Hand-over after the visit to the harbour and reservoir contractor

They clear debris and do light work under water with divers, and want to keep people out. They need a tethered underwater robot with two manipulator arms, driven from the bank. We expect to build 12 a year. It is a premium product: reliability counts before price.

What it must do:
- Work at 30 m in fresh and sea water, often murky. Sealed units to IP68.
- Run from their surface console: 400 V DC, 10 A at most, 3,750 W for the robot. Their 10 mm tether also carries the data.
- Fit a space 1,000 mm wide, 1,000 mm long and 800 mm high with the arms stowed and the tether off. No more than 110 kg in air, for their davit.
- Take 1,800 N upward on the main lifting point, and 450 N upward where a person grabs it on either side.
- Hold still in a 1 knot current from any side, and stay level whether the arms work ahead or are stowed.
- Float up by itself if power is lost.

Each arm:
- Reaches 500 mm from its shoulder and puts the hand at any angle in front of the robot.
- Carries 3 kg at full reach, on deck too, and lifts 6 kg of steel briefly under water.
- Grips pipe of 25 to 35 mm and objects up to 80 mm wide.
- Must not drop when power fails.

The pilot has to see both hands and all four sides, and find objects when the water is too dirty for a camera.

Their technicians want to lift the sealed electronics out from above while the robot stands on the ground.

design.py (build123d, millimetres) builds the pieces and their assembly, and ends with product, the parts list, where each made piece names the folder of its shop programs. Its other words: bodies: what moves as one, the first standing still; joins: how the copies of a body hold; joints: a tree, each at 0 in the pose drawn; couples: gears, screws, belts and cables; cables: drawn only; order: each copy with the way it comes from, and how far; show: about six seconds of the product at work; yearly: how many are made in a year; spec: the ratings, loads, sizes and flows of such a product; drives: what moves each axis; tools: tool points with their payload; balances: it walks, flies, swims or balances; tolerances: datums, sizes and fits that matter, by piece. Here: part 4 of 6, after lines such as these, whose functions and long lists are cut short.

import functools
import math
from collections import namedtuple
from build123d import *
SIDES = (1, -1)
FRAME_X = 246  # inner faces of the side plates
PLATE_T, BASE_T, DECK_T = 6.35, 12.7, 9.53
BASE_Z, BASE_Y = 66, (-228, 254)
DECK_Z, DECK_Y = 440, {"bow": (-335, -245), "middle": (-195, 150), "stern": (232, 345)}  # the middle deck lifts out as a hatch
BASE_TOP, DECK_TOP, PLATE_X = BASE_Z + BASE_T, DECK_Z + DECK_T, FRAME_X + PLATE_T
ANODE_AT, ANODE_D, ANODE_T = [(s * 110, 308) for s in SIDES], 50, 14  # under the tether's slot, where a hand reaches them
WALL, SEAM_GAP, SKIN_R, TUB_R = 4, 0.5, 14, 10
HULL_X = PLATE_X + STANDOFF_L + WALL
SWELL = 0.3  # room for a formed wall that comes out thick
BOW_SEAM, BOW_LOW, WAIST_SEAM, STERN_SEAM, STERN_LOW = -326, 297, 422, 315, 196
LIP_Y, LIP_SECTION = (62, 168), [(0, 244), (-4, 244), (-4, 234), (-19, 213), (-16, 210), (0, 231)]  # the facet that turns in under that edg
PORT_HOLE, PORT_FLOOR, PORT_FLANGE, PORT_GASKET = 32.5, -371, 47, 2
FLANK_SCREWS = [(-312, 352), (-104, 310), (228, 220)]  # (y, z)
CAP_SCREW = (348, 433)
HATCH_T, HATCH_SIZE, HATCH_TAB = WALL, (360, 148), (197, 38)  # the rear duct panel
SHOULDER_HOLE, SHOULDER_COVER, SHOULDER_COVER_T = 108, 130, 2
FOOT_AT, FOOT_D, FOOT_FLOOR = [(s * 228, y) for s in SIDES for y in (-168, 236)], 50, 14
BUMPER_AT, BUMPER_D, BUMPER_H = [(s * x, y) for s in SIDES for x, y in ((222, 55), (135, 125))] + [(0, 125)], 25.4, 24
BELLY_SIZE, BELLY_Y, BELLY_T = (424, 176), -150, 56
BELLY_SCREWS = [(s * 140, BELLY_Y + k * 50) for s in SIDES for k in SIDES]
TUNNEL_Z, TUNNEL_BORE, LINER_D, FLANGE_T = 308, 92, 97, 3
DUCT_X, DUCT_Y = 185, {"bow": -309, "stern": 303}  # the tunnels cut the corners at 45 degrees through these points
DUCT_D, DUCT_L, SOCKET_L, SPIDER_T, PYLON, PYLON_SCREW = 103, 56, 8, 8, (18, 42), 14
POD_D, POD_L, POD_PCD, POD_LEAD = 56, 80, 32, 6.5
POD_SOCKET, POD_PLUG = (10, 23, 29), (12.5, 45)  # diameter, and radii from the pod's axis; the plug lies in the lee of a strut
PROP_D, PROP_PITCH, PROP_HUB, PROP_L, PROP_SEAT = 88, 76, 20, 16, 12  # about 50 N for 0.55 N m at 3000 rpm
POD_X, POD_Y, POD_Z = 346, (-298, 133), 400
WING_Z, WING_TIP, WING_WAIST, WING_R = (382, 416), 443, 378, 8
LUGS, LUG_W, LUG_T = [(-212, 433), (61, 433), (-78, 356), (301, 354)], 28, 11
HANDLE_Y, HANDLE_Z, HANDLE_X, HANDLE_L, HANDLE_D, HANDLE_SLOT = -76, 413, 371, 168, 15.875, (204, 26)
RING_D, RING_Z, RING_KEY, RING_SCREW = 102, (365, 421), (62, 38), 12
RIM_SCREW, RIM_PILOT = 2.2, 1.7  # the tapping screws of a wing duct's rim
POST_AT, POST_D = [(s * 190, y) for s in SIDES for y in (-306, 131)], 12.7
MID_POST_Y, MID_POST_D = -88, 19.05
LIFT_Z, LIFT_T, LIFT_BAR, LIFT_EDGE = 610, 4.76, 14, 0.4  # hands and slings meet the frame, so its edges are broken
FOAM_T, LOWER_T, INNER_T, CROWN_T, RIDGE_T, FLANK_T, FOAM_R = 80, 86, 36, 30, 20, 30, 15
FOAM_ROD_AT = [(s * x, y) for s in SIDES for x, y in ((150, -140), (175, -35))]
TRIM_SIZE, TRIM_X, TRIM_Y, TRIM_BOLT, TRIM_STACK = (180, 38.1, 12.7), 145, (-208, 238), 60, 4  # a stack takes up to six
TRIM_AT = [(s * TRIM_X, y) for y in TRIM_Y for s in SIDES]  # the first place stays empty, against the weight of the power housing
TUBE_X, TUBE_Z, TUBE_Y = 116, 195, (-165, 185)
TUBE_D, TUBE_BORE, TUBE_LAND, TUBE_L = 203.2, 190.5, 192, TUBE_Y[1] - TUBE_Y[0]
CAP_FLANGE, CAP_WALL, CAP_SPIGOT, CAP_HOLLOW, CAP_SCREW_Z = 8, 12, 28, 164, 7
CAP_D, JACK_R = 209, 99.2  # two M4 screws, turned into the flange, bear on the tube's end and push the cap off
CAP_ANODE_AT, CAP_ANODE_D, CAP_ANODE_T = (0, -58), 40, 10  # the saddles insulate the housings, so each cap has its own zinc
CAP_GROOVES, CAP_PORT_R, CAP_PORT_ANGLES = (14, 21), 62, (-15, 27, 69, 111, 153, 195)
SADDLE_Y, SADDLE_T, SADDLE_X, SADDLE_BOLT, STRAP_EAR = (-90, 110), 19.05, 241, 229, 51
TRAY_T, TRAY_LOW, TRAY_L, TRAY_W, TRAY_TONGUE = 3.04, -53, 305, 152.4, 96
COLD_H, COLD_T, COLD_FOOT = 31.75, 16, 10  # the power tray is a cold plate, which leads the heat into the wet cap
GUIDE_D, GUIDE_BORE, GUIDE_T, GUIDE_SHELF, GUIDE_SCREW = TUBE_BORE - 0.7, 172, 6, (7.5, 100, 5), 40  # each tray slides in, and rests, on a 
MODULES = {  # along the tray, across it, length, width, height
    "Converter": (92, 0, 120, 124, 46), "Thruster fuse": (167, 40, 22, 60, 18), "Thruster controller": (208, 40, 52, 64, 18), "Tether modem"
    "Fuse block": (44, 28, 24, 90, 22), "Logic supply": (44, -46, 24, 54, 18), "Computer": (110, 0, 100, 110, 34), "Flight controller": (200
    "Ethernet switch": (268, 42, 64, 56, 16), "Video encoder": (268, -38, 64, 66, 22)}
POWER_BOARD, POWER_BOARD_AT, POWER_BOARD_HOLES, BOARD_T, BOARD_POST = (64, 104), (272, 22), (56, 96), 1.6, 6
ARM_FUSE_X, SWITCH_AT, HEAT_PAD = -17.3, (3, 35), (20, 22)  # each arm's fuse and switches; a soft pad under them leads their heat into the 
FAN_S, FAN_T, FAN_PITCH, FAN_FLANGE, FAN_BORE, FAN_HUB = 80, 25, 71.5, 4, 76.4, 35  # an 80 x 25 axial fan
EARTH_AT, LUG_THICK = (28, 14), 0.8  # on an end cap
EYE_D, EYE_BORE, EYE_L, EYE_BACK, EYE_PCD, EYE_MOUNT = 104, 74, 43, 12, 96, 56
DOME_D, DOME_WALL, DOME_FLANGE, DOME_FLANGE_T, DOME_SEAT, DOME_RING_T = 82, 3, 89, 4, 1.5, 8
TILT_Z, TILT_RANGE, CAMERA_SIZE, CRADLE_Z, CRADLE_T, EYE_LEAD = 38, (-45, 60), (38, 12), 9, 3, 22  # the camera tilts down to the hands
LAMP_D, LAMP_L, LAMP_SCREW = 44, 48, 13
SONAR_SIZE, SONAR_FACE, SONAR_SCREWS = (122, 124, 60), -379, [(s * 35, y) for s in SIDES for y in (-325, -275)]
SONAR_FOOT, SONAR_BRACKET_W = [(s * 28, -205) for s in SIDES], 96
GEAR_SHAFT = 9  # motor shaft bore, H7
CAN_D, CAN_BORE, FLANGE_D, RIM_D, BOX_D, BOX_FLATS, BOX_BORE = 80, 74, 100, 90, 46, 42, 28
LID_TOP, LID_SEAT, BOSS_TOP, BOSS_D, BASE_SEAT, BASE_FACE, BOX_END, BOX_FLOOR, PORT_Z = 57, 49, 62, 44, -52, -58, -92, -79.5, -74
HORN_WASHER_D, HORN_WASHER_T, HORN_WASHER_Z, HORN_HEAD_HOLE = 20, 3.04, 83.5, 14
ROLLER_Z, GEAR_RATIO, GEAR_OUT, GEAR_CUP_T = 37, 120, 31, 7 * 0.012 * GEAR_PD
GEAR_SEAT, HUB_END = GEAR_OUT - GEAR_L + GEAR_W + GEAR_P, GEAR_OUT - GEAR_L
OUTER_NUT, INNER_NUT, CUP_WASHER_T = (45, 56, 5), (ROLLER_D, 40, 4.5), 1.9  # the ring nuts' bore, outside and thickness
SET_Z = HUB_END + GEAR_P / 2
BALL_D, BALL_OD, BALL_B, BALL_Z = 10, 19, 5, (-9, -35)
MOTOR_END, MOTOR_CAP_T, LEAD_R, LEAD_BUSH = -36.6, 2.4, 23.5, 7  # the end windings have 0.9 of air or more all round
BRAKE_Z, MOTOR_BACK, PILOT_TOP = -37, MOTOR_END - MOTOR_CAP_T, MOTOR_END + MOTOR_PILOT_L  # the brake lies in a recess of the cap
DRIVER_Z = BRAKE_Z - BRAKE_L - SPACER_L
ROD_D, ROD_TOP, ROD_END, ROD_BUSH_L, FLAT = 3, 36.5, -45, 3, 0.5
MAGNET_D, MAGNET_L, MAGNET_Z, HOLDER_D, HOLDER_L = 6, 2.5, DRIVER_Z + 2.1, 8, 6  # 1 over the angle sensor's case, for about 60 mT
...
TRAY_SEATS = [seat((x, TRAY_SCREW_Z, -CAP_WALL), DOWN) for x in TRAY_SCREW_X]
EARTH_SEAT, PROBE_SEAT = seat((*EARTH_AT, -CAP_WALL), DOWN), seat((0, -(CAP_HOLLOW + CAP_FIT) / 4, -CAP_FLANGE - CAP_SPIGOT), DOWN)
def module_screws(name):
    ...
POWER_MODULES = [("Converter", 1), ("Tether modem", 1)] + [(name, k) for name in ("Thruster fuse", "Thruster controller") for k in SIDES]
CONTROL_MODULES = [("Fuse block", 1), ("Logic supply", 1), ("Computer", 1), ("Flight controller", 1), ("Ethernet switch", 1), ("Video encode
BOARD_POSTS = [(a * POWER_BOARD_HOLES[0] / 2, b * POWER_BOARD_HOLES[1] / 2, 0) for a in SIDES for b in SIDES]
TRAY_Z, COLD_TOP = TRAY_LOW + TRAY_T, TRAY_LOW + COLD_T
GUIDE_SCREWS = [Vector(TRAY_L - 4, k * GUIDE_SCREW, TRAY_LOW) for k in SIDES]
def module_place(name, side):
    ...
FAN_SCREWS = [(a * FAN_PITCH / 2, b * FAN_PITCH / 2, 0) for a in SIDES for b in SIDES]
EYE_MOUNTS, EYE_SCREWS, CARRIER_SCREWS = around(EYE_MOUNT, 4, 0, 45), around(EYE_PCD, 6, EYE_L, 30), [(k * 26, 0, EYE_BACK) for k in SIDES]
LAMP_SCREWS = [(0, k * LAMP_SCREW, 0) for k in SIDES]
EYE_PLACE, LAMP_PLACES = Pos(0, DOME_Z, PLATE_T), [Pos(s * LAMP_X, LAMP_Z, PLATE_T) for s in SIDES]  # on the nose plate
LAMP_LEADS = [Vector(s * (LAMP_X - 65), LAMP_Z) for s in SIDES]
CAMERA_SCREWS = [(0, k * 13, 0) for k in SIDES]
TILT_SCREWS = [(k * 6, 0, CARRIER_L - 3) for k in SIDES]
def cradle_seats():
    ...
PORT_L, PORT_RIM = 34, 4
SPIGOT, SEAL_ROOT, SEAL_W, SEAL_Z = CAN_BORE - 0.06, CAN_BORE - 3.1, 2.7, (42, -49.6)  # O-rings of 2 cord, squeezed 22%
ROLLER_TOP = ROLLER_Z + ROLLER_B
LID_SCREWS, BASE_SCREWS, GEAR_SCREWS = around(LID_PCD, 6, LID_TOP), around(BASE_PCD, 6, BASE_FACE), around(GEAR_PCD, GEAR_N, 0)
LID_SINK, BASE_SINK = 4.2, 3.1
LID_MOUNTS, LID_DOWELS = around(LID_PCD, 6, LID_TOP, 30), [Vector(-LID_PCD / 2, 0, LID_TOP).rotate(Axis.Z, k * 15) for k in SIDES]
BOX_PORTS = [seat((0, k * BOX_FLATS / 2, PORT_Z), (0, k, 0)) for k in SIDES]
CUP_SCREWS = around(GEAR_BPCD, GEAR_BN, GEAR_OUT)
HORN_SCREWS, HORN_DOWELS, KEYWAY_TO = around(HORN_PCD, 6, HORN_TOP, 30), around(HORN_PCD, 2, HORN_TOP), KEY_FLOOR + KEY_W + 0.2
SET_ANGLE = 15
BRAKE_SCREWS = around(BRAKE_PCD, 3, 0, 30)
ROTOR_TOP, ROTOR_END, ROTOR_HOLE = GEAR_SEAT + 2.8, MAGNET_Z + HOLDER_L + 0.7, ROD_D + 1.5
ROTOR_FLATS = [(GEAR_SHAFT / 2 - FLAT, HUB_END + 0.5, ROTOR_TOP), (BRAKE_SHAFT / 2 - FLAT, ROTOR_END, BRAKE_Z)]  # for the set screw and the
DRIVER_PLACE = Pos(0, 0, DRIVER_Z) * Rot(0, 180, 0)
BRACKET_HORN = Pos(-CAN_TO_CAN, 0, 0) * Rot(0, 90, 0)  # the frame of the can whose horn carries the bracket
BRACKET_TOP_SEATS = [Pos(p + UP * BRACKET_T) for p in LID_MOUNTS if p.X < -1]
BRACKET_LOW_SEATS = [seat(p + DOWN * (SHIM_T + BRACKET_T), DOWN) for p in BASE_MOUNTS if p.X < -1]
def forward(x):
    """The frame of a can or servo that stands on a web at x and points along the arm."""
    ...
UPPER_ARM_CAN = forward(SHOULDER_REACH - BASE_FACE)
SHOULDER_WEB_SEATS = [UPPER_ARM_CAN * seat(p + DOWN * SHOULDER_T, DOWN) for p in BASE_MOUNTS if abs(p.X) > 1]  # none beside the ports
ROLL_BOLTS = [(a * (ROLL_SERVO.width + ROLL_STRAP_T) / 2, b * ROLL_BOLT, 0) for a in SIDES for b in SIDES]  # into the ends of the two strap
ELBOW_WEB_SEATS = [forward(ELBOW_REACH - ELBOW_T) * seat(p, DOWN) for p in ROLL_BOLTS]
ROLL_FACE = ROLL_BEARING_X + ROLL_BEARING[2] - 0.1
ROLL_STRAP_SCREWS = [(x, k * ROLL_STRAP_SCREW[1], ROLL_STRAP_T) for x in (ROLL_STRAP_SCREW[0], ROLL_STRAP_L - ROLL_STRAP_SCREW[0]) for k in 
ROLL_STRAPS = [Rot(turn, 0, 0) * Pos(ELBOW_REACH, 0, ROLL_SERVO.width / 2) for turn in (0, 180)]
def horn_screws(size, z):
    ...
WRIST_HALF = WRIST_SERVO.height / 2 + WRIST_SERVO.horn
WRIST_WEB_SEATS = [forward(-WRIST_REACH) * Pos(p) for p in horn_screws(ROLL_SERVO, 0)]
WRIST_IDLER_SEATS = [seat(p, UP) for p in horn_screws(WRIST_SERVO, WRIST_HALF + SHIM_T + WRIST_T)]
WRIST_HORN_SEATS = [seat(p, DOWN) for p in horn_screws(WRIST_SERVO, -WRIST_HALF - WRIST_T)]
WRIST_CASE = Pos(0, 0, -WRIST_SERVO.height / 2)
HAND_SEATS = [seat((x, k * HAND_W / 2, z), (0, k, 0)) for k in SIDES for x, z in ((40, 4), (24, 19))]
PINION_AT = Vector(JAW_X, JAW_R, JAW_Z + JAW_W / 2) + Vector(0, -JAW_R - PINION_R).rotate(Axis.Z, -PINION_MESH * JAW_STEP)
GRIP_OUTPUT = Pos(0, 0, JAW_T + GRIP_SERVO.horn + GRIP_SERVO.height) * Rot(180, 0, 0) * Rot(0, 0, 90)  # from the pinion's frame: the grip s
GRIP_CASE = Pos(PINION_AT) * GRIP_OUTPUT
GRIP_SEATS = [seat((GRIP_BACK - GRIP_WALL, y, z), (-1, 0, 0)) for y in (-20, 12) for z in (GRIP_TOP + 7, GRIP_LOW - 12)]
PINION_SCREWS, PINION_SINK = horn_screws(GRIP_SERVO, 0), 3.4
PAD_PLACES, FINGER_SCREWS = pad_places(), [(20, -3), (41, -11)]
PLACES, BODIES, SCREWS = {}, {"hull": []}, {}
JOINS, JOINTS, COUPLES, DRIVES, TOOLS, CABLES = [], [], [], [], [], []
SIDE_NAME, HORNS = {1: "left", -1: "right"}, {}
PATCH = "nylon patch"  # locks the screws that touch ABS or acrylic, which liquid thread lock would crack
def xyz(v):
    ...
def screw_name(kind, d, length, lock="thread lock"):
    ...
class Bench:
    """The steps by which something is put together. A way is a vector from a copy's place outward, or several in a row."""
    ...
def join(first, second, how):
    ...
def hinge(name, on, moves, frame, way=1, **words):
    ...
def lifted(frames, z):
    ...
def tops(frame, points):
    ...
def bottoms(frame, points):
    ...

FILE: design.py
def joint_can(name, case, output, on, moves, port):
    """One sealed drive: case and output are frames on the bodies on and moves; port is the side of its connector."""
    rotor, spin, z = f"{name} rotor", case * Rot(0, 0, SET_ANGLE), aim(case, z=1)
    gear, roller = Pos(0, 0, GEAR_SEAT) * Rot(180, 0, 0), Pos(0, 0, ROLLER_Z)

    def ball_bearing(bench, level, way):
        outer, inner = bench.unit([("Motor bearing outer ring", case * Pos(0, 0, level), on), ("Motor bearing inner ring", case * Pos(0, 0, level), rotor)], way)
        join([inner], rotor_shaft, "press")
        return [outer]

    spindle = Bench(f"{name} spindle", moves)
    shaft = spindle.put("Output shaft", output)
    spindle.unit([("Roller bearing outer ring", case * roller, on), ("Roller bearing inner ring", output * roller, moves)], z * 50)
    join(spindle.put("Inner ring nut", output * Pos(0, 0, ROLLER_TOP), z * 40), shaft, "glue")  # both ring nuts have thread lock

    armature = Bench(f"{name} armature", rotor)
    rotor_shaft = armature.put("Rotor shaft", spin)
    magnets = armature.put("Motor rotor", spin, z * -35)
    join(magnets, rotor_shaft, "glue")
    ball_bearing(armature, BALL_Z[1], z * -20)
    join(armature.put("Rod bush", spin * Pos(0, 0, ROTOR_END), z * -5), rotor_shaft, "press")
    end = Bench(f"{name} motor end", on)
    end.put("Motor cap", case)
    end.put("Lead bush", case * Pos(0, LEAD_R, BRAKE_Z), z * -6)
    plug = Bench(f"{name} wave generator", rotor)
    wave = plug.put("Wave generator", spin * gear)
    plug.screws("Set screw", 3, 6, [spin * seat((ROTOR_FLATS[0][0] + 6, 0, SET_Z), (1, 0, 0)), spin * seat((0, GEAR_SHAFT / 2 + 6, SET_Z), (0, 1, 0))])
    motor = Bench(f"{name} motor", on)
    housing = motor.put("Motor housing", case)
    join(ball_bearing(motor, BALL_Z[0], z * -35), housing, "glue")
    join(motor.put("Bore leak probe", case, z * -10), housing, "glue")
    stator = motor.put("Motor stator", case, z * -30)
    join(stator, housing, "glue")
    motor.fit(armature, z * -50)
    motor.fit(end, z * -20)
    motor.fit(plug, z * 18)
    join(motor.put("Rotor circlip", spin * Rot(0, 0, 180), z * 6, body=rotor), rotor_shaft, "snap")

    base = Bench(f"{name} base", on)
    box = base.put("Base lid", case)
    join(base.put("Well leak probe", case, z * 25), box, "glue")
    base.along("Small connector", [case * BOX_PORTS[port]], GLAND_THREAD + 2)  # its tails are plugged into the board as the lid goes on
    base.along("Test plug", [case * BOX_PORTS[1 - port]], GLAND_THREAD + 2)  # each can is proved under vacuum
    base.put("Can O-ring", case * Pos(0, 0, SEAL_Z[1] + SEAL_W / 2), z * 10)

    can = Bench(f"{name} can", on)
    lid = can.put("Output lid", case)
    can.put("Can O-ring", case * Pos(0, 0, SEAL_Z[0] + SEAL_W / 2), z * -50)
    can.fit(spindle, z * -85)
    join(can.put("Outer ring nut", case * Pos(0, 0, ROLLER_Z - OUTER_NUT[2]), z * -45), lid, "glue")
    join(can.put("Seal leak probe", case, z * -25), lid, "glue")
    cup = can.put("Flexspline", output * gear, z * -35, body=moves)
    join(cup, shaft, "glue")  # screwed, with retaining compound on the face to help the friction
    can.put("Cup washer", output * Pos(0, 0, GEAR_OUT - GEAR_CUP_T - CUP_WASHER_T), z * -30, body=moves)
    can.along("Flexspline screw, thread lock", bottoms(output, [p + DOWN * (GEAR_CUP_T + CUP_WASHER_T) for p in CUP_SCREWS]), 14, moves)
    can.put("Circular spline", case * gear, z * -15)
    sensor_rod = can.put("Encoder rod", output * Pos(0, 0, ROD_END), z * -45, body=moves)
    join(sensor_rod, shaft, "glue")
    can.fit(motor, z * -65)  # the rod is bonded only now, while the bush in the rotor centres it
    can.screws("Cap screw", 3, 55, bottoms(case, [p + UP * MOTOR_BACK for p in GEAR_SCREWS]))
    can.unit([("Brake", case, on), ("Brake disc", spin, rotor)], z * -15)
    holder = can.put("Magnet holder", output * Pos(0, 0, MAGNET_Z), z * -8, body=moves)
    join(sensor_rod + can.put("Encoder magnet", output * Pos(0, 0, MAGNET_Z), z * -5, body=moves), holder, "glue")
    can.put("Board spacer", tops(case, [p + UP * DRIVER_Z for p in BRAKE_SCREWS]), z * -5)
    can.put("Driver board", case * DRIVER_PLACE, z * -10)
    can.screws("Cap screw", 3, 18, bottoms(case, [p + UP * (DRIVER_Z - BOARD_T) for p in BRAKE_SCREWS]))
    can.put("Joint can", case, z * -110)
    can.screws("Cap screw", 4, 16, tops(case, [p + DOWN * LID_SINK for p in LID_SCREWS]))
    can.fit(base, z * -15)
    can.screws("Cap screw", 3, 10, bottoms(case, [p + UP * BASE_SINK for p in BASE_SCREWS]))
    join(can.put("Shaft seal", case, z * 30), lid, "press")  # it goes on over a sleeve; its rubber rim is drawn squeezed
    can.put("Horn key", output, aim(output, x=1) * 6, body=moves)
    HORNS[name] = can.put("Horn", output, z * 22, body=moves)
    can.put("Horn washer", output * Pos(0, 0, HORN_WASHER_Z), z * 6, body=moves)

    # 0.42 N m, and 0.58 at the driver's current limit, through 120 to 1 at 72%; 2000 rpm at the motor
    hinge(rotor, on, rotor, case)
    COUPLES.append({"follows": rotor, "drive": name, "ratio": -GEAR_RATIO * next(round(Vector(j["axis"]).dot(z)) for j in JOINTS if j["name"] == name), "between": wave + cup, "unit": True})
    DRIVES.append({"joint": name, "by": stator + magnets, "rated": 35, "peak": 50, "speed": 100, "brake": True})
    return can


def servo(bench, name, joint, case, output, case_body, output_body, rated, peak, *ways, speed=180):
    DRIVES.append({"joint": joint, "by": bench.unit([(name, case, case_body), (name + " output", output, output_body)], *ways), "rated": rated, "peak": peak, "speed": speed})


def thruster(bench, name, face, hand):
    """A pod on its duct's hub, and its propeller."""
    z = aim(face, z=1)
    pod = bench.unit([("Thruster motor", face, "hull"), ("Thruster shaft", face, name)], z * (POD_L + 40))
    bench.screws("Cap screw", 3, 14, bottoms(face, [p + DOWN * SPIDER_T for p in POD_SCREWS]))
    bench.put("Right-hand propeller" if hand > 0 else "Left-hand propeller", face * Pos(0, 0, -PROP_SEAT - PROP_L / 2), z * -30, body=name)
    bench.along("Lock nut M5", bench.washers("Washer M5", bottoms(face, [(0, 0, -PROP_SEAT - PROP_L)]), name), 12, name)
    hinge(name, "hull", name, face, hand)
    DRIVES.append({"joint": name, "by": pod, "rated": 0.6, "peak": 1, "speed": 18000})


def arm_frames(s):
    q = POSE[s]
    shoulder = Pos(s * SHOULDER[0], *SHOULDER[1:]) * Rot(q[0], 0, 0) * Rot(0, 0, 180 * (s < 0))
    upper = shoulder * Rot(0, 0, s * (q[1] - 90))
    elbow = upper * Pos(UPPER_ARM, 0, 0) * Rot(s * q[2], 0, 0)
    fore = elbow * Rot(0, 0, s * q[3])
    wrist = fore * Pos(FOREARM, 0, 0) * Rot(s * q[4], 0, 0)
    hand = wrist * Rot(0, 0, s * q[5]) * Rot(180, 0, 0)
    return [shoulder, upper, elbow, fore, wrist, hand] + [hand * Pos(JAW_X, k * JAW_R, JAW_Z) * Rot(0, 0, k * q[6]) for k in SIDES]


ARM = {s: arm_frames(s) for s in SIDES}
LINKS = {s: ["hull"] + [f"{SIDE_NAME[s]} {link}" for link in ("shoulder", "upper arm", "elbow", "forearm", "wrist", "hand", "driven jaw", "idler jaw")] for s in SIDES}
AXES = {s: [f"{SIDE_NAME[s]} {axis}" for axis in ("J1", "J2", "J3", "J4", "J5", "J6", "grip", "idler")] for s in SIDES}
CANS = {s: [Plane((s * (FRAME_X - LID_TOP), *SHOULDER[1:]), x_dir=(0, 0, 1), z_dir=(s, 0, 0)).location, ARM[s][0], ARM[s][1] * UPPER_ARM_CAN, ARM[s][2]] for s in SIDES}
ROLL_CASE = {s: ARM[s][3] * forward(ELBOW_REACH) * Rot(0, 0, s * 90) for s in SIDES}
CAN_PORT = {s: [int(s > 0), int(s < 0), int(s > 0), int(s > 0)] for s in SIDES}  # the elbow's plug is on the arm's inner side
TEES = {s: [can * Rot(0, 0, 180 * port) * Pos(0, BOX_FLATS / 2, PORT_Z) * Rot(-90, 0, 0) for can, port in zip(CANS[s], CAN_PORT[s])] for s in SIDES}  # X across the can


def arm_joints(s):
    shoulder, upper, elbow, fore, wrist, hand, driven, idler = ARM[s]
    axes = [(shoulder * forward(0), s), (shoulder, s), (upper * forward(0), s), (elbow, s), (wrist * forward(0), s), (wrist, s), (driven, 1), (idler, -1)]
    for k, (frame, way) in enumerate(axes):
        hinge(AXES[s][k], LINKS[s][min(k, 6)], LINKS[s][k + 1], frame, way, range=[limit - POSE[s][min(k, 6)] for limit in RANGES[min(k, 6)]])


def arm_can(s, k):
    output = (ARM[s][0] * BRACKET_HORN, ARM[s][1], ARM[s][2] * BRACKET_HORN, ARM[s][3])[k]
    can = joint_can(AXES[s][k], CANS[s][k], output, *LINKS[s][k:k + 2], CAN_PORT[s][k])
    spare = [p for p in LID_MOUNTS if k == 2 or k and p.X > -1]  # screws close the lid's tapped holes that no bracket uses
    can.screws("Button screw", 5, 6, tops(CANS[s][k], spare))
    return can


def bolt_to_horn(bench, bracket, t, horn, joint, body):
    bench.along(screw_name("Cap screw", 8, 16), [horn * Pos(0, 0, HORN_WASHER_Z + HORN_WASHER_T)], 30, body)  # through the bracket's middle hole
    bench.screws("Cap screw", 4, 2 * round(t / 2) + 6, tops(horn, [p + UP * t for p in HORN_SCREWS]), body)
    join(bench.along("Horn dowel", tops(horn, [p + DOWN * 5.3 for p in HORN_DOWELS]), 14, body), bracket + HORNS[joint], "press")


def bracketed_can(bench, s, k):
    """J2 or J4: its bracket goes on the horn before it, and the can slides in from the open side."""
    frame, body = CANS[s][k], LINKS[s][k]
    bracket = bench.put("Can bracket", frame, aim(frame, x=1) * 20, body=body)
    bolt_to_horn(bench, bracket, BRACKET_T, frame * BRACKET_HORN, AXES[s][k - 1], body)
    bench.fit(arm_can(s, k), aim(frame, z=-1) * SHIM_T / 2, aim(frame, x=1) * 90)
    join(bench.along("Lid dowel", tops(frame, [p + DOWN * 7 for p in LID_DOWELS]), 14, body), bracket, "press")
    bench.screws("Cap screw", 5, 12, [frame * f for f in BRACKET_TOP_SEATS], body)
    bench.put("Bracket shim", frame * Pos(0, 0, BASE_FACE - SHIM_T), aim(frame, y=s) * 80, body=body)
    bench.screws("Cap screw", 4, 12, [frame * f for f in BRACKET_LOW_SEATS], body)


def yoke_bench(name, s, k):
    bench, frame = Bench(LINKS[s][k + 1], LINKS[s][k + 1]), ARM[s][k]
    bracket = bench.put(name, frame)
    join(bench.put("Pivot bush", frame * Pos(0, 0, BOX_END - PIVOT_GAP), aim(frame, z=1) * 10), bracket, "press")
    return bench


def hang_yoke(bench, group, t, s, k):
    frame = ARM[s][k]
    bench.fit(group, aim(frame, x=1) * 80)
    bolt_to_horn(bench, group.steps[0]["put"], t, frame, AXES[s][k], group.body)
    bench.along("Pivot screw, thread lock", [CANS[s][k] * seat((0, 0, BOX_END), DOWN)], 20, LINKS[s][k])


def gripper_bench(s):
    """2.5 N m through 2 to 1 at 95% presses each jaw with 52 N at the tool point: 3 kg stays between the pads at a friction of 0.28."""
    hand, driven, idler = ARM[s][5:]
    links, axes, pinion, spin = LINKS[s], AXES[s], f"{SIDE_NAME[s]} grip pinion", hand * Pos(PINION_AT) * Rot(0, 0, -GRIP_RATIO * POSE[s][6])
    gripper, down = Bench(links[6], links[6]), aim(hand, z=1)
    body = gripper.put("Gripper body", hand)
    plates = [gripper.put(name, frame * Pos(0, 0, JAW_W / 2), down * 15, body=link)[0] for name, frame, link in zip(("Driven jaw", "Idler jaw"), (driven, idler), links[7:])]
    for k, frame, link, plate in zip(SIDES, (driven, idler), links[7:], plates):
        finger, place = Bench(f"{link} finger", link), frame * Rot(180 * (k < 0), 0, 0)
        block = finger.put("Finger", place)
        join(finger.along("Finger pad", [place * f * Rot(-90, 0, 0) for f in PAD_PLACES], 5), block, "glue")
        gripper.fit(finger, down * -45)
        top = gripper.put("Finger plate", place * Pos(0, 0, -k * (JAW_W + CHEEK_PLATE_T) / 2 - CHEEK_PLATE_T / 2), down * -10, body=link)
        join(gripper.put("Jaw pin", frame * Pos(0, 0, -JAW_W / 2 - CHEEK_PLATE_T), down * -(JAW_PIN[1] + 2), body=link), top + [plate], "press")
        gripper.screws("Cap screw", 3, 50, bottoms(frame, [(x, k * y, -JAW_W / 2 - CHEEK_PLATE_T) for x, y in FINGER_SCREWS]), link)
    drive = Bench(f"{links[6]} drive", pinion)
    servo(drive, "Grip servo", axes[6], hand * GRIP_CASE, spin * GRIP_OUTPUT, links[6], pinion, 4.7, 9, speed=180 / GRIP_RATIO)
    wheel = drive.put("Grip pinion", spin, down * -10)
    drive.screws("Cap screw", 3, 8, bottoms(spin * Pos(0, 0, PINION_SINK), PINION_SCREWS))
    join(drive.put("Pinion pin", spin * Pos(0, 0, 7 - PINION_PIN[1]), down * -10), wheel, "press")
    gripper.fit(drive, down * 50)
    gripper.screws("Button screw", 3, 10, [hand * f for f in GRIP_SEATS])
    hinge(pinion, links[6], pinion, spin)
    COUPLES.append({"follows": pinion, "drive": axes[6], "ratio": -GRIP_RATIO, "between": wheel + plates[:1]})
    COUPLES.append({"follows": axes[7], "drive": axes[6], "ratio": 1, "between": plates[::-1]})
    TOOLS.append({"on": body[0], "at": xyz(spot(hand, JAW_X + JAW_L - PAD_L + 5, 0, JAW_Z)), "payload_kg": 3})  # 6 for a short lift, on the drives' peak
    return gripper


def roll_bench(s):
    """The roll servo between its straps, and the bearing ahead of it. The servo is screwed tight last, where the hub has centred it."""
    fore, wrist, (on, moves) = *ARM[s][3:5], LINKS[s][4:6]
    ahead, output, hub_seat = aim(fore, x=1), wrist * forward(ELBOW_REACH - FOREARM), wrist * forward(ROLL_BEARING_X - FOREARM)
    straps, front = [fore * f for f in ROLL_STRAPS], fore * forward(ROLL_BEARING_X + ROLL_BEARING[2])
    bearing = Bench(f"{on} bearing", on)
    bearing.put("Roll housing", fore * forward(ROLL_FACE - ROLL_HOUSING_T))
    bearing.unit([("Roll bearing outer ring", fore * forward(ROLL_BEARING_X), on), ("Roll bearing inner ring", hub_seat, moves)], ahead * 12)
    bearing.put("Roll hub", hub_seat, ahead * -20, body=moves)
    bearing.put("Roll cover", front, ahead * 5)
    roll = Bench(f"{on} roll drive", on)
    servo(roll, "Roll servo", AXES[s][4], ROLL_CASE[s], output, on, moves, 3.5, 12)
    roll.screws("Cap screw", 3, 5, tops(output, horn_screws(ROLL_SERVO, ROLL_SERVO.height + ROLL_SERVO.horn)), moves)
    roll.along("Roll strap", straps, 10)
    roll.screws("Cap screw", 3, 14, [f for strap in straps for f in tops(strap, ROLL_STRAP_SCREWS)])
    roll.fit(bearing, ahead * 15)
    roll.screws("Button screw", 4, 25, tops(front * Pos(0, 0, ROLL_COVER_T), ROLL_BOLTS))
    return roll


def build_arm(bench, s):
    shoulder, upper, elbow, fore, wrist, hand = ARM[s][:6]
    links, axes = LINKS[s], AXES[s]
    bracketed_can(bench, s, 1)
    upper_arm = yoke_bench("Shoulder yoke", s, 1)
    upper_arm.fit(arm_can(s, 2), aim(upper, x=1) * 45)
    upper_arm.screws("Button screw", 4, 12, [upper * f for f in SHOULDER_WEB_SEATS])
    hang_yoke(bench, upper_arm, SHOULDER_T, s, 1)
    bracketed_can(bench, s, 3)
    forearm = yoke_bench("Elbow yoke", s, 3)
    forearm.fit(roll_bench(s), aim(fore, x=1) * 10)
    forearm.screws("Cap screw", 4, 16, [fore * f for f in ELBOW_WEB_SEATS])
    hang_yoke(bench, forearm, ELBOW_T, s, 3)
    bench.put("Roll spacer", wrist * forward(-WRIST_REACH - WRIST_T - ROLL_SPACER_T), aim(wrist, x=1) * 10, body=links[5])
    bench.put("Wrist yoke", wrist, aim(wrist, x=1) * 10, body=links[5])
    bench.screws("Button screw", 4, 16, [wrist * f for f in WRIST_WEB_SEATS], links[5])
    servo(bench, "Wrist servo", axes[5], hand * WRIST_CASE, wrist * Rot(180, 0, 0) * WRIST_CASE, links[6], links[5], 3.5, 12, aim(wrist, z=1) * SHIM_T / 2, aim(wrist, x=1) * 40)
    bench.screws("Button screw", 3, 10, [wrist * f for f in WRIST_HORN_SEATS], links[5])
    bench.put("Wrist shim", wrist * Pos(0, 0, WRIST_HALF), aim(wrist, y=1) * 30, body=links[5])
    bench.screws("Button screw", 3, 10, [wrist * f for f in WRIST_IDLER_SEATS], links[5])
    bench.fit(gripper_bench(s), aim(hand, x=1) * 45)  # another tool takes the place of the body, on the same four screws in the wrist servo
    bench.screws("Button screw", 3, 16, [hand * f for f in HAND_SEATS], links[6])
    for tee, link in zip(TEES[s][1:], links[1:]):
        bench.put("Tee plug", tee, aim(tee, z=1) * 10, aim(tee, x=s) * 120, body=link)


AHEAD, ASTERN, ABEAM = Vector(0, -1, 0), Vector(0, 1, 0), Vector(1, 0, 0)
FRONT_CAP = {s: Plane((s * TUBE_X, TUBE_Y[0] - CAP_FLANGE, TUBE_Z), x_dir=(1, 0, 0), z_dir=AHEAD).location for s in SIDES}
REAR_CAP = {s: Plane((s * TUBE_X, TUBE_Y[1] + CAP_FLANGE, TUBE_Z), x_dir=(-1, 0, 0), z_dir=ASTERN).location for s in SIDES}
TRAY_PLACE = {s: Pos(s * TUBE_X, TUBE_Y[1] + CAP_FLANGE - CAP_WALL, TUBE_Z) * Rot(0, 0, -90) for s in SIDES}
FAN_PLACE = TRAY_PLACE[1] * module_place("Converter", 1) * Pos(0, 0, MODULES["Converter"][4])
POWER_BOARD_PLACE = TRAY_PLACE[1] * Pos(*POWER_BOARD_AT, COLD_TOP + BOARD_POST)


SOCKET_NAME = {SMALL: "Small", LARGE: "Large"}
SPARE_PORT = {"control front cap": 4, "control rear cap": 1}


def bonded(bench, length, seats, kind="Cap screw"):
    """Dry M4 screws on toothed washers, which cut through the anodising."""
    bench.screws(kind, 4, length, bench.washers("Toothed washer M4", seats), lock="")


def end_cap_bench(name, frame, centre):
    cap, spare = Bench(name), SPARE_PORT.get(name)
    lid = cap.put("End cap", frame)
    for z in CAP_GROOVES:
        cap.put("Cap O-ring", frame * Pos(0, 0, -CAP_FLANGE - z - CAP_GROOVE_W / 2), aim(frame, z=-1) * 25)
    for k, (port, size) in enumerate(zip(CAP_PORTS, CAP_SOCKETS)):
        cap.along("Blanking plug" if k == spare else f"{SOCKET_NAME[size]} connector", [frame * port], GLAND_THREAD + 2)
    cap.along(centre, [frame], GLAND_THREAD + 2)
    cap.along("Cap anode", [frame * Pos(*CAP_ANODE_AT)], 10)
    bonded(cap, 16, [frame * Pos(*CAP_ANODE_AT, CAP_ANODE_T)])
    if name.startswith("power"):
        lug = cap.washers("Toothed washer M4", [frame * EARTH_SEAT])
        cap.along("Earth lug", lug, 10)
        bonded(cap, 8, lifted(lug, LUG_THICK))
    if "rear" in name:
        join(cap.along("Leak probe", [frame * PROBE_SEAT], 5), lid, "glue")
    return cap


def pressure_housing(s):
    """Power on the left, control on the right; each tray hangs on its rear cap."""
    name, modules, foot, t = ("power", POWER_MODULES, COLD_FOOT, COLD_T) if s > 0 else ("control", CONTROL_MODULES, TRAY_T, TRAY_T)
    rear, place = end_cap_bench(f"{name} rear cap", REAR_CAP[s], "Tether connector" if s > 0 else "Depth sensor"), TRAY_PLACE[s]
    tray = rear.put(f"{name.title()} tray", place, AHEAD * 35)
    bonded(rear, 16 if s > 0 else 10, lifted([REAR_CAP[s] * f for f in TRAY_SEATS], foot))
    for turn in (0, 180):
        join(rear.put("Tray runner", place * Pos((TRAY_L + LAND_L) / 2, 0, 0) * Rot(0, 0, turn), DOWN * 10), tray, "glue")
    for unit, side in modules:
        rear.put(unit, place * module_place(unit, side), UP * 60)
        rear.screws(*(("Cap screw", 3, 20) if s > 0 else ("Button screw", 3, 8)), bottoms(place * module_place(unit, side) * Pos(0, 0, -t), module_screws(unit)))
    if s > 0:
        rear.unit([("Fan frame", FAN_PLACE, "hull"), ("Fan rotor", FAN_PLACE, "fan")], UP * 40)
        for x, y, _ in FAN_SCREWS:  # each goes in between the fan's flanges
            rear.put(screw_name("Cap screw", 4, 10), FAN_PLACE * Pos(x, y, FAN_FLANGE), UP * 11, aim(FAN_PLACE, x, y) * 15)
        hinge("fan", "hull", "fan", FAN_PLACE)  # it runs whenever there is power, and is no axis of the controller
        rear.along("Board standoff", tops(POWER_BOARD_PLACE * Pos(0, 0, -BOARD_POST), BOARD_POSTS), 10)
        join(rear.put("Heat pad", [POWER_BOARD_PLACE * Pos(SWITCH_AT[0] + 3, k * SWITCH_AT[1], -BOARD_POST) for k in SIDES], UP * 10), tray, "glue")
        rear.put("Power board", POWER_BOARD_PLACE, UP * 60)
        rear.screws("Button screw", 3, 6, tops(POWER_BOARD_PLACE * Pos(0, 0, BOARD_T), BOARD_POSTS))
    rear.put("Tray ring", place, AHEAD * 15)
    rear.screws("Button screw", 3, 8, bottoms(place * Pos(0, 0, -GUIDE_SHELF[2]), GUIDE_SCREWS))
    housing, tube = Bench(f"{name} housing"), REAR_CAP[s] * Pos(0, 0, -CAP_FLANGE - TUBE_L)
    housing.put("Pressure tube", tube)
    housing.fit(rear, ASTERN * (TRAY_L + GUIDE_T + 20))
    housing.fit(end_cap_bench(f"{name} front cap", FRONT_CAP[s], "Vacuum port"), AHEAD * 40)
    bonded(housing, 12, [tube * f for z in (CAP_SCREW_Z, TUBE_L - CAP_SCREW_Z) for f in radial(TUBE_D - 0.4, z, CAP_SCREW_ANGLES)], "Button screw")
    return housing


NOSE = bow_plane(DECK_Y["bow"][0]).location
EYE, LAMPS, SONAR = NOSE * EYE_PLACE, [NOSE * f for f in LAMP_PLACES], Pos(0, SONAR_FACE, SONAR_LOW)
TILT, EYE_GLAND = EYE * Pos(0, 0, TILT_Z), EYE * seat((0, EYE_LEAD, 0), DOWN)

def nose():
    back, axle, carrier = TILT * Pos(0, 0, CRADLE_Z + CRADLE_T), TILT * forward(-TILT_SERVO.height / 2), EYE * Pos(0, 0, EYE_BACK)
    head = Bench("camera head", "camera")
    head.put("Camera cradle", TILT)
    head.unit([("Bow camera", back, "camera"), ("Bow camera lens", back * Pos(0, 0, CAMERA_SIZE[1]), "camera")], AHEAD * 10)
    head.screws("Button screw", 3, 8, bottoms(back * Pos(0, 0, -CRADLE_T), CAMERA_SCREWS))
    mount = Bench("camera mount")
    mount.put("Camera carrier", carrier)
    servo(mount, "Tilt servo", "camera tilt", axle, axle, "hull", "camera", 0.15, 0.3, AHEAD * 10)
    hinge("camera tilt", "hull", "camera", axle, range=list(TILT_RANGE))
    mount.screws("Button screw", 3, 8, bottoms(carrier, TILT_SCREWS))
    mount.fit(head, AHEAD * 30)
    mount.screws("Button screw", 3, 6, [TILT * f for f in cradle_seats()], "camera")
    camera = Bench("dome camera")
    camera.put("Camera housing", EYE)
    camera.along("Penetrator", [EYE_GLAND], GLAND_THREAD + 2)
    camera.along("Test plug", bottoms(EYE, [(0, 0, 0)]), GLAND_THREAD + 2)
    camera.fit(mount, AHEAD * 40)
    camera.screws("Button screw", 3, 8, tops(EYE * Pos(0, 0, 3), CARRIER_SCREWS))
    camera.put("Dome O-ring", EYE * Pos(0, 0, EYE_L + DOME_SEAT / 2), AHEAD * 35)
    camera.put("Dome", EYE * Pos(0, 0, EYE_L + DOME_SEAT), AHEAD * 35)
    camera.put("Dome ring", EYE * Pos(0, 0, EYE_L), AHEAD * 50)
    camera.screws("Button screw", 3, 14, tops(EYE * Pos(0, 0, DOME_RING_T), EYE_SCREWS), lock=PATCH)
    bench = Bench("nose")
    plate = bench.put("Nose plate", NOSE)
    join(bench.along("Plate grommet", tops(NOSE, LAMP_LEADS), 12), plate, "snap")
    bench.fit(camera, AHEAD * 25)
    for lamp in LAMPS:
        bench.unit([("Lamp", lamp, "hull"), ("Lamp reflector", lamp * Pos(0, 0, LAMP_L - 8), "hull")], AHEAD * 10)
    behind = Pos(0, 0, -PLATE_T)
    bench.screws("Cap screw", 4, 12, bottoms(EYE * behind, EYE_MOUNTS) + [f for lamp in LAMPS for f in bottoms(lamp * behind, LAMP_SCREWS)])
    return bench


FOAM_Z = (DECK_Z - LOWER_T, DECK_TOP + FOAM_T + CROWN_T)
FOAM_ROD_L = round(FOAM_Z[1] - FOAM_Z[0] + 26)


def deck_bench(deck):
    bench = Bench(f"{deck} deck")
    bench.put(f"{deck.title()} deck", Pos(0, 0, DECK_Z))
    for name, points, thread, length in (("Corner post", DECK_POSTS[deck], 8, 25), ("Middle post", [(0, MID_POST_Y)] * (deck == "middle"), 12, 30)):
        if points:
            bench.along(name, tops(Pos(0, 0, DECK_TOP), points), 12)
            bench.screws("Cap screw", thread, length, bottoms(Pos(0, 0, DECK_Z), points))
    return bench


def end_deck(end):
    """It carries two ducts; the bow's also the camera and lamps, the stern's the anodes."""
    bench = deck_bench(end)
    if end == "bow":
        bench.fit(nose(), AHEAD * 30)
        bench.screws("Cap screw", 5, 16, lifted(NOSE_SEATS, PLATE_T))
    else:
        bench.along("Anode", tops(Pos(0, 0, DECK_TOP), ANODE_AT), 10)
        bench.screws("Cap screw", 6, 25, bench.washers("Washer M6", tops(Pos(0, 0, DECK_TOP + ANODE_T), ANODE_AT)), lock="")  # dry, in bare threads, for contact
    for s in SIDES:
        duct = Bench(f"{SIDE_NAME[s]} {end} duct")
        pylon = duct.put("Tunnel duct", tunnel(s, end))
        join(duct.along("Insert M5", [tunnel(s, end) * f for f in PYLON_SEATS], 10), pylon, "press")  # knurled and heat-set
        bench.fit(duct, DOWN * 150)
    bench.screws("Cap screw", 5, 16, lifted(DUCT_SEATS[end], DECK_T))
    return bench


def plug_housings(bench):
    """The tether's plug comes down through the stern deck, and then the clamp is drawn tight round it."""
    for s, name in zip(SIDES, ("power", "control")):
        for end, caps in (("front", FRONT_CAP), ("rear", REAR_CAP)):
            out, above = aim(caps[s], z=1), spot(caps[s], y=CAP_D / 2 + 40)
            for k in sorted(range(len(CAP_PORTS)), key=lambda k: CAP_PORTS[k].position.Y):  # from the lowest, through the hatch
                if k != SPARE_PORT.get(f"{name} {end} cap"):
                    port = caps[s] * CAP_PORTS[k]
                    bench.put(f"{SOCKET_NAME[CAP_SOCKETS[k]]} plug", port, out * 10, above - port.position, out * -150, UP * 300)
        bench.along("Tee plug", TEES[s][:1], COUPLING_Z[1])
    bench.along("Tether wet plug", [REAR_CAP[1]], COUPLING_Z[1])
    for half in CLAMP_PLACES:
        bench.put("Tether clamp", half, aim(half, y=1) * 10)
    heads, nuts = (bench.washers("Washer M5", [half * f for f in CLAMP_BOLTS]) for half in CLAMP_PLACES[::-1])
    bench.screws("Cap screw", 5, 45, heads, lock="")
    bench.along("Lock nut M5", nuts, 12)
    bench.screws("Cap screw", 5, 20, bench.washers("Washer M5", [f for half in CLAMP_PLACES for f in tops(half, CLAMP_FEET)]))


def middle_deck():
    bench = deck_bench("middle")
    bench.along("Foam rod", [Pos(*p, (sum(FOAM_Z) + FOAM_ROD_L) / 2) for p in FOAM_ROD_AT], 110)
    bench.put("Upper foam block", Pos(0, 0, DECK_TOP), UP * 200)
    crown = bench.put("Crown foam block", Pos(0, 0, DECK_TOP + FOAM_T), UP * 200)
    lower = bench.put("Lower foam block", Pos(0, 0, FOAM_Z[0]), DOWN * 200)
    for face, way in zip(FOAM_Z, (DOWN, UP)):
        bench.along("Lock nut M8", bench.washers("Large washer M8", [seat((*p, face), way) for p in FOAM_ROD_AT]), 20)
    join(bench.put("Ridge foam block", Pos(0, 0, FOAM_Z[1]), UP * 100), crown, "glue")
    join(bench.put("Inner foam block", Pos(0, 0, FOAM_Z[0] - INNER_T), DOWN * 100), lower, "glue")
    return bench


def panel(name, place=Pos(), seats=(), ports=(), leads=()):
    """A panel with its inserts behind the seats, its surround cameras and its grommets."""
    bench = Bench(f"{name.lower()} {len(PLACES.get(name, [])) + 1}")
    sheet = bench.put(name, place)
    for f in lifted(seats, -WALL):
        join(bench.put("Panel insert", f, aim(f, z=-1) * 6), sheet, "press")  # knurled and heat-set
    for port in ports:
        bench.along("Camera gasket", [port], 10)  # it takes up the scatter of the formed wall
        bench.unit([(part, port * Pos(0, 0, 0.85 * PORT_GASKET), "hull") for part in ("Surround camera", "Surround camera lens")], aim(port, z=1) * (PORT_L + 5))
        bench.along("Camera nut", bottoms(port, [(0, 0, -WALL)]), PORT_L)
    join(bench.along("Panel grommet", lifted(leads, -WALL), 10), sheet, "snap")
    return bench


def flank_seats(points, x, sides=SIDES):
    return [seat((s * x, y, z), (s, 0, 0)) for s in sides for y, z in points]


def side_plate(s):
    bench = Bench(f"{SIDE_NAME[s]} side plate")
    plate = bench.put("Side plate", upright(1, FRAME_X if s > 0 else -PLATE_X))
    join(bench.along("Plate grommet", flank_seats(POD_LEADS, FRAME_X, [s]), 12) + bench.along("Arm grommet", flank_seats([ARM_LEAD], FRAME_X, [s]), 12), plate, "snap")
    bench.along("Panel standoff", flank_seats(STANDOFF_AT, PLATE_X, [s]), 10)
    bench.screws("Button screw", 6, 16, [f * Rot(180, 0, 0) for f in flank_seats(STANDOFF_AT, FRAME_X, [s])])
    return bench


def wing_pod(s, y):
    return Pos(s * POD_X, y, POD_Z) * Rot(0, 0, 180 * (s > 0))


def wing_bench(s):
    side, bench, handle = SIDE_NAME[s].title(), Bench(f"{SIDE_NAME[s]} wing"), Bench(f"{SIDE_NAME[s]} handle")
    middle = bench.put(f"{side} wing middle", Pos())
    join(bench.put(f"{side} wing front", Pos(), AHEAD * 30) + bench.put(f"{side} wing rear", Pos(), ASTERN * 30), middle, "glue")
    for y, end, hand in zip(POD_Y, ("front", "rear"), (s, -s)):
        bench.put("Wing duct", wing_pod(s, y), DOWN * 60)
        bench.screws("Tapping screw", 3.9, 13, [seat((s * f.position.X, *tuple(f.position)[1:]), (s, 0, 0)) for f in RING_SEATS if abs(f.position.Y - y) < RING_KEY[1]])
        rim = wing_pod(s, y) * Pos(0, 0, WING_Z[1] - POD_Z)
        bench.put("Duct rim", rim, UP * 10)
        bench.screws("Tapping screw", RIM_SCREW, 9.5, tops(rim * Pos(0, 0, RIM_T), RIM_SCREWS))
        thruster(bench, f"{SIDE_NAME[s]} {end} lift", wing_pod(s, y), hand)
        bench.along("Thruster plug", [wing_pod(s, y) * POD_PORT], 60)  # its lead hangs out of the side panel until the wing goes on
    bar = handle.put("Handle bar", seat((s * HANDLE_X, HANDLE_Y, HANDLE_Z), ASTERN))
    blocks = [Plane((s * HANDLE_BACK, HANDLE_Y + k * HANDLE_L / 2, HANDLE_Z), x_dir=(0, k, 0), z_dir=(s, 0, 0)).location for k in SIDES]
    for block in blocks:
        join(handle.put("Handle block", block, aim(block, x=1) * 20), bar, "glue")
    bench.fit(handle, ABEAM * s * 100)
    bench.screws("Tapping screw", 3.9, 13, [block * Pos(HANDLE_SCREW - HANDLE_L / 2, 0, 4) for block in blocks])
    return bench


def fit_liners(bench):
    liners = [row for s in SIDES for row in ((f"{SIDE_NAME[s].title()} bow liner", s, "bow", BOW_FACE), (f"{SIDE_NAME[s].title()} stern liner", s, "stern", HATCH_FACE),
                                             *[("Side liner", s, end, upright(s, HULL_X)) for end in DUCT_Y])]
    for name, s, end, face in liners:
        axis = aim(tunnel(s, end), z=1)
        bench.put(name, mouth(s, end, face)[0], axis * math.copysign(190, axis.dot(aim(face, z=1))))
    seats = [(f, face is BOW_FACE and f.position.Z < BOW_LOW) for _, s, end, face in liners for f in lifted(flange_screws(s, end, face), FLANGE_T)]
    for length in (8, 12):
        bench.screws("Button screw", 4, length, [f for f, padded in seats if padded == (length == 12)], lock=PATCH)


TETHER_WAY = [(TETHER_Y, 508), (TETHER_Y, 588, 50), (486, 524, 110), (500, FLOAT_D / 2, 130), (760, FLOAT_D / 2)]  # corners (y, z, radius)
TETHER = Plane.YZ * Wire(FilletPolyline(*[c[:2] for c in TETHER_WAY], radius=[c[2] for c in TETHER_WAY[1:-1]]).edges())
TETHER_STATIONS = [seat(TETHER @ (at / TETHER.length), TETHER % (at / TETHER.length)) for at in range(30, int(TETHER.length) - FLOAT_PITCH, FLOAT_PITCH)]
TETHER_PLUG = TETHER_STATIONS[-1] * Pos(0, 0, FLOAT_PITCH / 2)  # the tether is drawn a metre long


def build_robot():
    """Housings, cans and pods are closed and tested on the bench. Their cables are laid and plugged before the cover over them goes on."""
    rov = Bench("robot")
    for s in SIDES:
        arm_joints(s)
    rov.put("Base deck", Pos(0, 0, BASE_Z))
    for s in SIDES:
        rov.fit(side_plate(s), ABEAM * s * 20)
        rov.screws("Button screw", 5, 16, lifted([f for f in BASE_EDGE if f.position.X * s > 0], PLATE_T))
    rov.put("Cross bar", CROSS_BARS, ASTERN * 100)
    rov.screws("Button screw", 5, 16, lifted(STERN_BAR_ENDS, PLATE_T))
    rov.fit(panel("Lower hull", seats=lifted(TUB_BOW_SEATS, -0.05) + COVER_SEATS + CHIN_SEATS, leads=TUB_LEADS), DOWN * 260)
    rov.screws("Button screw", 4, 6, lifted(CHIN_SEATS, SWELL), lock=PATCH)
    rov.put("Foot", [Pos(*p, 0) for p in FOOT_AT], DOWN * 10)
    rov.put("Bumper", [Pos(*p, BASE_Z - WALL - BUMPER_H) for p in BUMPER_AT], DOWN * 50)
    rov.put("Belly block", Pos(0, 0, BASE_Z - WALL - BELLY_T), DOWN * 70)
    sunk = Pos(0, 0, BASE_Z - WALL - FOOT_FLOOR)
    rov.screws("Cap screw", 8, 30, rov.washers("Washer M8", bottoms(sunk, FOOT_AT)), lock=PATCH)
    rov.screws("Cap screw", 6, 30, rov.washers("Washer M6", bottoms(sunk, BUMPER_AT)) + rov.washers("Large washer M6", bottoms(sunk, BELLY_SCREWS)), lock=PATCH)
    stacks = [Pos(*p, BASE_TOP) for p in TRIM_AT[1:]]
    for k in range(TRIM_STACK):
        rov.put("Trim weight", lifted(stacks, k * TRIM_SIZE[2]), UP * 60)
    rov.screws("Cap screw", 8, 60, [f * Pos(k * TRIM_BOLT, 0, TRIM_STACK * TRIM_SIZE[2]) for f in stacks for k in SIDES])
    sonar = Bench("sonar")
    sonar.put("Sonar bracket", Rot(0, 0, 90))
    sonar.unit([("Sonar", SONAR, "hull"), ("Sonar array frame", SONAR, "hull")], UP * 10)
    sonar.screws("Cap screw", 5, 10, bottoms(Pos(0, 0, SONAR_LOW - TRAY_T), SONAR_SCREWS))
    rov.fit(sonar, ASTERN * 15, UP * 480)
    rov.screws("Cap screw", 5, 12, tops(Pos(0, 0, BASE_TOP + TRAY_T), SONAR_FOOT))
    saddles = [bow_plane(y + SADDLE_T / 2).location * Pos(0, TUBE_Z, 0) for y in SADDLE_Y]
    rov.put("Saddle", saddles, UP * 480)
    for end, hand in zip(DUCT_Y, SIDES):
        rov.fit(end_deck(end), UP * 300)
        rov.screws("Button screw", 5, 16, lifted(DECK_EDGE[end], PLATE_T))
        for s in SIDES:
            thruster(rov, f"{SIDE_NAME[s]} {end} thrust", tunnel(s, end), s * hand)
            rov.put("Thruster plug", tunnel(s, end) * POD_PORT, UP * 40, aim(tunnel(s, end), z=-1) * 30, ABEAM * s * -60, ASTERN * hand * 170)
    rov.put("Brow cleat", cleat_frames(BROW_SEATS), AHEAD * 80)
    rov.put("Cheek cleat", cleat_frames(CHEEK_SEATS), AHEAD * 60)
    rov.screws("Button screw", 5, 16, lifted(BOW_CLEAT_ENDS, PLATE_T))
    for s, plate in zip(SIDES, ("Side plate-1", "Side plate-2")):
        join(rov.put("Flank foam block", upright(1, s * (PLATE_X + FLANK_T / 2) - FLANK_T / 2), ABEAM * s * 40), [plate], "glue")
        flank = panel("Side panel", upright(1, s * (HULL_X - WALL / 2) - WALL / 2), [f for end in DUCT_Y for f in flange_screws(s, end, upright(s, HULL_X))])
        join(flank.put("Side panel lip", Pos(s * (HULL_X - WALL), sum(LIP_Y) / 2) * Rot(0, 0, 90 - 90 * s), ABEAM * s * -10), flank.steps[0]["put"], "glue")
        rov.fit(flank, ABEAM * s * 20)
    rov.screws("Button screw", 6, 16, rov.washers("Washer M6", flank_seats(FLANK_SCREWS[1:], HULL_X)), lock=PATCH)
    rov.fit(panel("Rear panel", seats=HATCH_SEATS), ASTERN * 120)
    rov.screws("Button screw", 5, 16, rov.washers("Washer M5", STERN_SEATS), lock=PATCH)
    rov.fit(panel("Rear duct panel", HATCH, [f for s in SIDES for f in flange_screws(s, "stern", HATCH_FACE)]), aim(HATCH, z=1) * 60)
    rov.screws("Button screw", 4, 10, lifted(HATCH_SEATS, HATCH_T), lock=PATCH)
    rov.fit(panel("Front panel", seats=lifted([f for f in BOW_FLANGE_SEATS if f.position.Z > BOW_LOW], -SWELL), ports=[BOW_PORT]), AHEAD * 120)
    rov.screws("Button screw", 5, 16, rov.washers("Washer M5", lifted(BROW_SEATS + CHEEK_SEATS, SWELL)), lock=PATCH)
    rov.screws("Button screw", 6, 16, rov.washers("Washer M6", flank_seats(FLANK_SCREWS[:1], BOW_TAB_SEATS[0].position.X + SWELL)), lock=PATCH)
    rov.fit(panel("Stern cap", ports=[STERN_PORT]), ASTERN * 110)
    rov.screws("Button screw", 5, 16, rov.washers("Washer M5", CAP_SEATS), lock=PATCH)
    rov.screws("Button screw", 6, 16, rov.washers("Washer M6", flank_seats([CAP_SCREW], HULL_X + 0.38 + SWELL)), lock=PATCH)
    fit_liners(rov)
    # The shoulder drives and both housings go in, and come out, through the hatch of the middle deck.
    for s, cover in zip(SIDES, SHOULDER_COVERS):
        rov.fit(arm_can(s, 0), ABEAM * s * -34, ASTERN * 148, UP * 480)
        rov.screws("Button screw", 5, 12, lifted(tops(CANS[s][0], LID_MOUNTS), PLATE_T))
        rov.put("Shoulder cover", cover, ABEAM * s * 30)
    rov.screws("Button screw", 4, 8, lifted(COVER_SEATS, SHOULDER_COVER_T), lock=PATCH)
    for s in SIDES:
        rov.fit(pressure_housing(s), UP * 530)
    rov.put("Saddle strap", saddles, UP * 430)
    rov.screws("Cap screw", 8, 180, rov.washers("Washer M8", tops(Pos(0, 0, TUBE_Z + STRAP_EAR), SADDLE_BOLTS)))
    plug_housings(rov)
    rov.fit(middle_deck(), ASTERN * 15, UP * 300)
    rov.screws("Button screw", 5, 16, lifted(DECK_EDGE["middle"], PLATE_T))
    rov.fit(panel("Top cover", seats=CROWN_SEATS, ports=FLANK_PORTS), UP * 200)
    rov.screws("Button screw", 4, 6, lifted(CROWN_SEATS, SWELL), lock=PATCH)
    for s in SIDES:
        rov.fit(wing_bench(s), ABEAM * s * 30)
    rov.screws("Cap screw", 6, 25, rov.washers("Washer M6", flank_seats(LUGS, HULL_X + LUG_T)), lock=PATCH)
    rov.put("Lifting frame", Pos(0, 0, LIFT_Z), UP * 20)
    rov.along("Corner eye", [Pos(*p, LIFT_Z + LIFT_T) * Rot(0, 0, math.copysign(45, p[0] * (p[1] - MID_POST_Y))) for p in POST_AT], 25)
    rov.along("Middle eye", [Pos(0, MID_POST_Y, LIFT_Z + LIFT_T)], 35)
    for s in SIDES:
        build_arm(rov, s)
    for k, station in enumerate(TETHER_STATIONS[2:]):  # they are threaded on the tether before its plug
        rov.put("Tether grip" if k == GRIP_STATION else "Tether float", station, aim(station, z=1) * 12)
    rov.along("Tether plug", [TETHER_PLUG], 12)
    return rov.steps


ORDER = build_robot()


# ---------------------------------------------------------------- cables
def stop(frame, z=0, way=1, body="hull"):
    """A cable's passage along the Z axis of a frame."""
    return [body, xyz(spot(frame, z=z)), xyz(aim(frame, z=way))]


def cable(d, *stops, finish="black rubber"):
    """A stop is made by stop(), or is a point or (body, point) that the cable passes smoothly."""
    rows = [list(p) if isinstance(p[0], str) else ["hull", p] for p in stops]
    for k, row in enumerate(rows):
        if len(row) == 2:
            before, here, after = (Vector(rows[j][1]) for j in (k - 1, k, k + 1))
            row[1:] = xyz(here), xyz(((here - before).normalized() + (after - here).normalized()).normalized())
    CABLES.append({"d": d, "finish": finish, "through": rows})


WAYS = {  # what each lead passes between its ends, in the hull
    "left bow lift": [(171, -231, 238), (170, -242, 279), (175, -248, 328), (196, -272, 373), (223, -293, 401)],
    "left bow thrust": [(138, -247, 286), (142, -275, 351), (155, -292, 375), (176, -303, 375)],
    "right bow lift": [(48, -230, 231), (-13, -241, 262), (-81, -241, 294), (-142, -249, 331), (-192, -270, 377), (-227, -295, 404)],
    "right bow thrust": [(51, -252, 259), (-79, -269, 283), (-130, -266, 333), (-151, -286, 373), (-176, -302, 375)],
    "left stern lift": [(171, 249, 238), (173, 245, 280), (185, 196, 342), (228, 137, 402)],
    "left stern thrust": [(134, 260, 274), (130, 289, 350), (167, 298, 378)],
    "right stern lift": [(46, 251, 233), (-67, 224, 311), (-137, 185, 358), (-227, 135, 405)],
    "right stern thrust": [(60, 267, 276), (-44, 285, 340), (-113, 294, 374), (-172, 299, 377)],
    "left arm": [(179, -238, 186), (181, -257, 218), (164, -263, 245), (133, -261, 247)],
    "right arm": [(48, -240, 187), (25, -248, 208), (-42, -234, 249), (-82, -258, 253), (-104, -261, 243)],
    "arm to flank": [(122, -254, 163), (156, -240, 149), (207, -245, 138)],
    "bow camera": [(-45, -251, 256), (-20, -272, 322), (-7, -286, 411), (-2, -311, 468)],
    "left lamp": [(-57, -243, 262), (50, -256, 283), (133, -277, 331), (140, -314, 397)],
    "right lamp": [(-139, -239, 272), (-141, -270, 329), (-140, -316, 399)],
    "dome": [(-165, -242, 191), (-84, -255, 262), (-40, -270, 295), (-20, -280, 323), (-2, -305, 394)],
    "right flank camera": [(-141, 250, 271), (-160, 209, 379), (-192, 168, 475), (-218, 132, 535), (-221, 90, 548), (-224, 50, 553)],
    "stern camera": [(-89, 256, 276), (-50, 259, 443), (-40, 275, 466), (-8, 349, 497)],
    "left flank camera": [(-35, 259, 255), (80, 215, 385), (170, 178, 480), (218, 132, 535), (221, 90, 548), (224, 50, 553)],
    "link power": [(1, 280, 179)],
    "link signals": [(155, 271, 179), (15, 296, 179), (-148, 275, 179)],
    "tether": [(103, 277, 217), (30, 292, 335)]}
PROBE_WAY = [(35, 16, -82), (30, 46, -64), (22, 58, -47), (23, 66, -30), (42, 76, -23), (110, 78, -22)]  # in a tray's frame: up beside its foot, clear of the runners
LOOPS = {  # the same on the left arm, as (link, x, y, z); each loop hangs slack enough for its joint's whole range
    "J1": [(0, -43, 67, -65), (0, -27, 104, -82), (0, -26, 109, -117), (0, -43, 80, -137), (1, -65, 19, -117), (1, -52, 35, -83)],
    "J2": [(1, 53, 16, -73), (1, 20, -40, -66), (2, 43, -55, -109), (2, 67, -77, -106), (2, 84, -78, -79), (2, 64, -48, -31)],  # 335 long: it bends on 30 or more
    "J3": [(2, 87, -56, 59), (2, 133, -69, 47), (2, 148, -58, -32), (2, 173, -46, -86), (3, -55, -44, -90)],  # 348 long: at 90 it lies half round the can
    "J4": [(3, 49, -24, -74), (4, 41, 36, -76), (4, 52, 90, -68), (4, 70, 106, -33), (4, 85, 78, -6)],  # 275 long: it winds round the cable box, inside the yoke's web
    "J5": [(4, 122, 88, 8), (4, 150, 114, 50), (5, 6, 78, 92), (6, 30, -16, -76)]}  # 306 long: at 160 it lies three quarters round the wrist


def from_plug(port, size=SMALL, way=1):
    return stop(port, size.reach, way)


def from_tee(tee, end, way=1, body="hull"):
    """end: which of the tee's two; with way -1 the cable goes in."""
    return stop(tee * seat((end * TEE_L / 2, 0, TEE_Z), (end, 0, 0)), 0, way, body)


def wire_hull():
    front, rear = ({s: [caps[s] * f for f in CAP_PORTS] for s in SIDES} for caps in (FRONT_CAP, REAR_CAP))
    plug_end = POD_PLUG[1] - POD_SOCKET[2]
    for end, y, ports in zip(DUCT_Y, POD_Y, (front[1][1:5], rear[1][4:0:-1])):
        for s, lift, thrust in ((1, *ports[:2]), (-1, *ports[:1:-1])):
            name, pod = f"{SIDE_NAME[s]} {end}", wing_pod(s, y) * POD_PORT
            cable(LEAD_D, from_plug(lift), *WAYS[f"{name} lift"], stop(pod, POD_X - POD_SOCKET[2] - FRAME_X + 2, -1), stop(pod, plug_end, -1))
            cable(LEAD_D, from_plug(thrust), *WAYS[f"{name} thrust"], stop(tunnel(s, end) * POD_PORT, plug_end, -1))
    for s, port in ((1, front[1][0]), (-1, front[1][5])):
        cable(TRUNK_D, from_plug(port, LARGE), *WAYS[f"{SIDE_NAME[s]} arm"], from_tee(TEES[s][0], -s, -1))
    cable(LEAD_D, from_plug(front[-1][0], LARGE), stop(SONAR * seat((-46, SONAR_SIZE[1], 18), ASTERN), 0, -1))
    cable(LEAD_D, from_plug(front[-1][5], LARGE), *WAYS["dome"], stop(EYE_GLAND, GLAND_L, -1), stop(EYE_GLAND, -GLAND_THREAD, -1))
    for s, lamp, port, hole in zip(SIDES, LAMPS, front[-1][2:4], tops(NOSE, LAMP_LEADS)):
        cable(LEAD_D, from_plug(port), *WAYS[f"{SIDE_NAME[s]} lamp"], stop(hole, -2), stop(hole, PLATE_T + 2), stop(lamp * seat((-s * LAMP_D / 2, 0, LAMP_L - 14), (-s, 0, 0)), 0, -1))
    for name, port, camera in (("bow", front[-1][1], BOW_PORT), ("right flank", rear[-1][2], FLANK_PORTS[1]), ("stern", rear[-1][3], STERN_PORT), ("left flank", rear[-1][4], FLANK_PORTS[0])):
        cable(LEAD_D, from_plug(port), *WAYS[f"{name} camera"], stop(camera, PORT_GASKET - PORT_L))
    for name, power, control in (("link power", 0, 5), ("link signals", 5, 0)):
        cable(TRUNK_D, from_plug(rear[1][power], LARGE), *WAYS[name], from_plug(rear[-1][control], LARGE, -1))
    cable(TETHER_D, from_plug(REAR_CAP[1], LARGE), *WAYS["tether"], stop(Pos(0, TETHER_Y, DECK_Z), -15), stop(CLAMP_PLACES[0], CLAMP_SIZE[2]), *[stop(f) for f in TETHER_STATIONS], stop(TETHER_PLUG, 20),
          finish="#f0a020 plastic")
    camera_back = TILT * seat((-10, 14, CRADLE_Z + CRADLE_T), DOWN)
    cable(2, stop(EYE_GLAND, -GLAND_THREAD, -1), stop(EYE_GLAND, -EYE_BACK, -1), stop(camera_back, 0, -1, "camera"))
    for k, colour in zip((-1, 0, 1), ("black rubber", "red rubber", "#f0a020 plastic")):  # the tilt servo's minus, plus and signal
        lead = EYE_GLAND * Pos(1.7, k, 0)
        cable(1, stop(lead, -GLAND_THREAD, -1), stop(lead, -EYE_BACK, -1), stop(TILT * seat((4, TILT_SERVO.width / 2, k - 12), (0, 1, 0)), 0, -1), finish=colour)
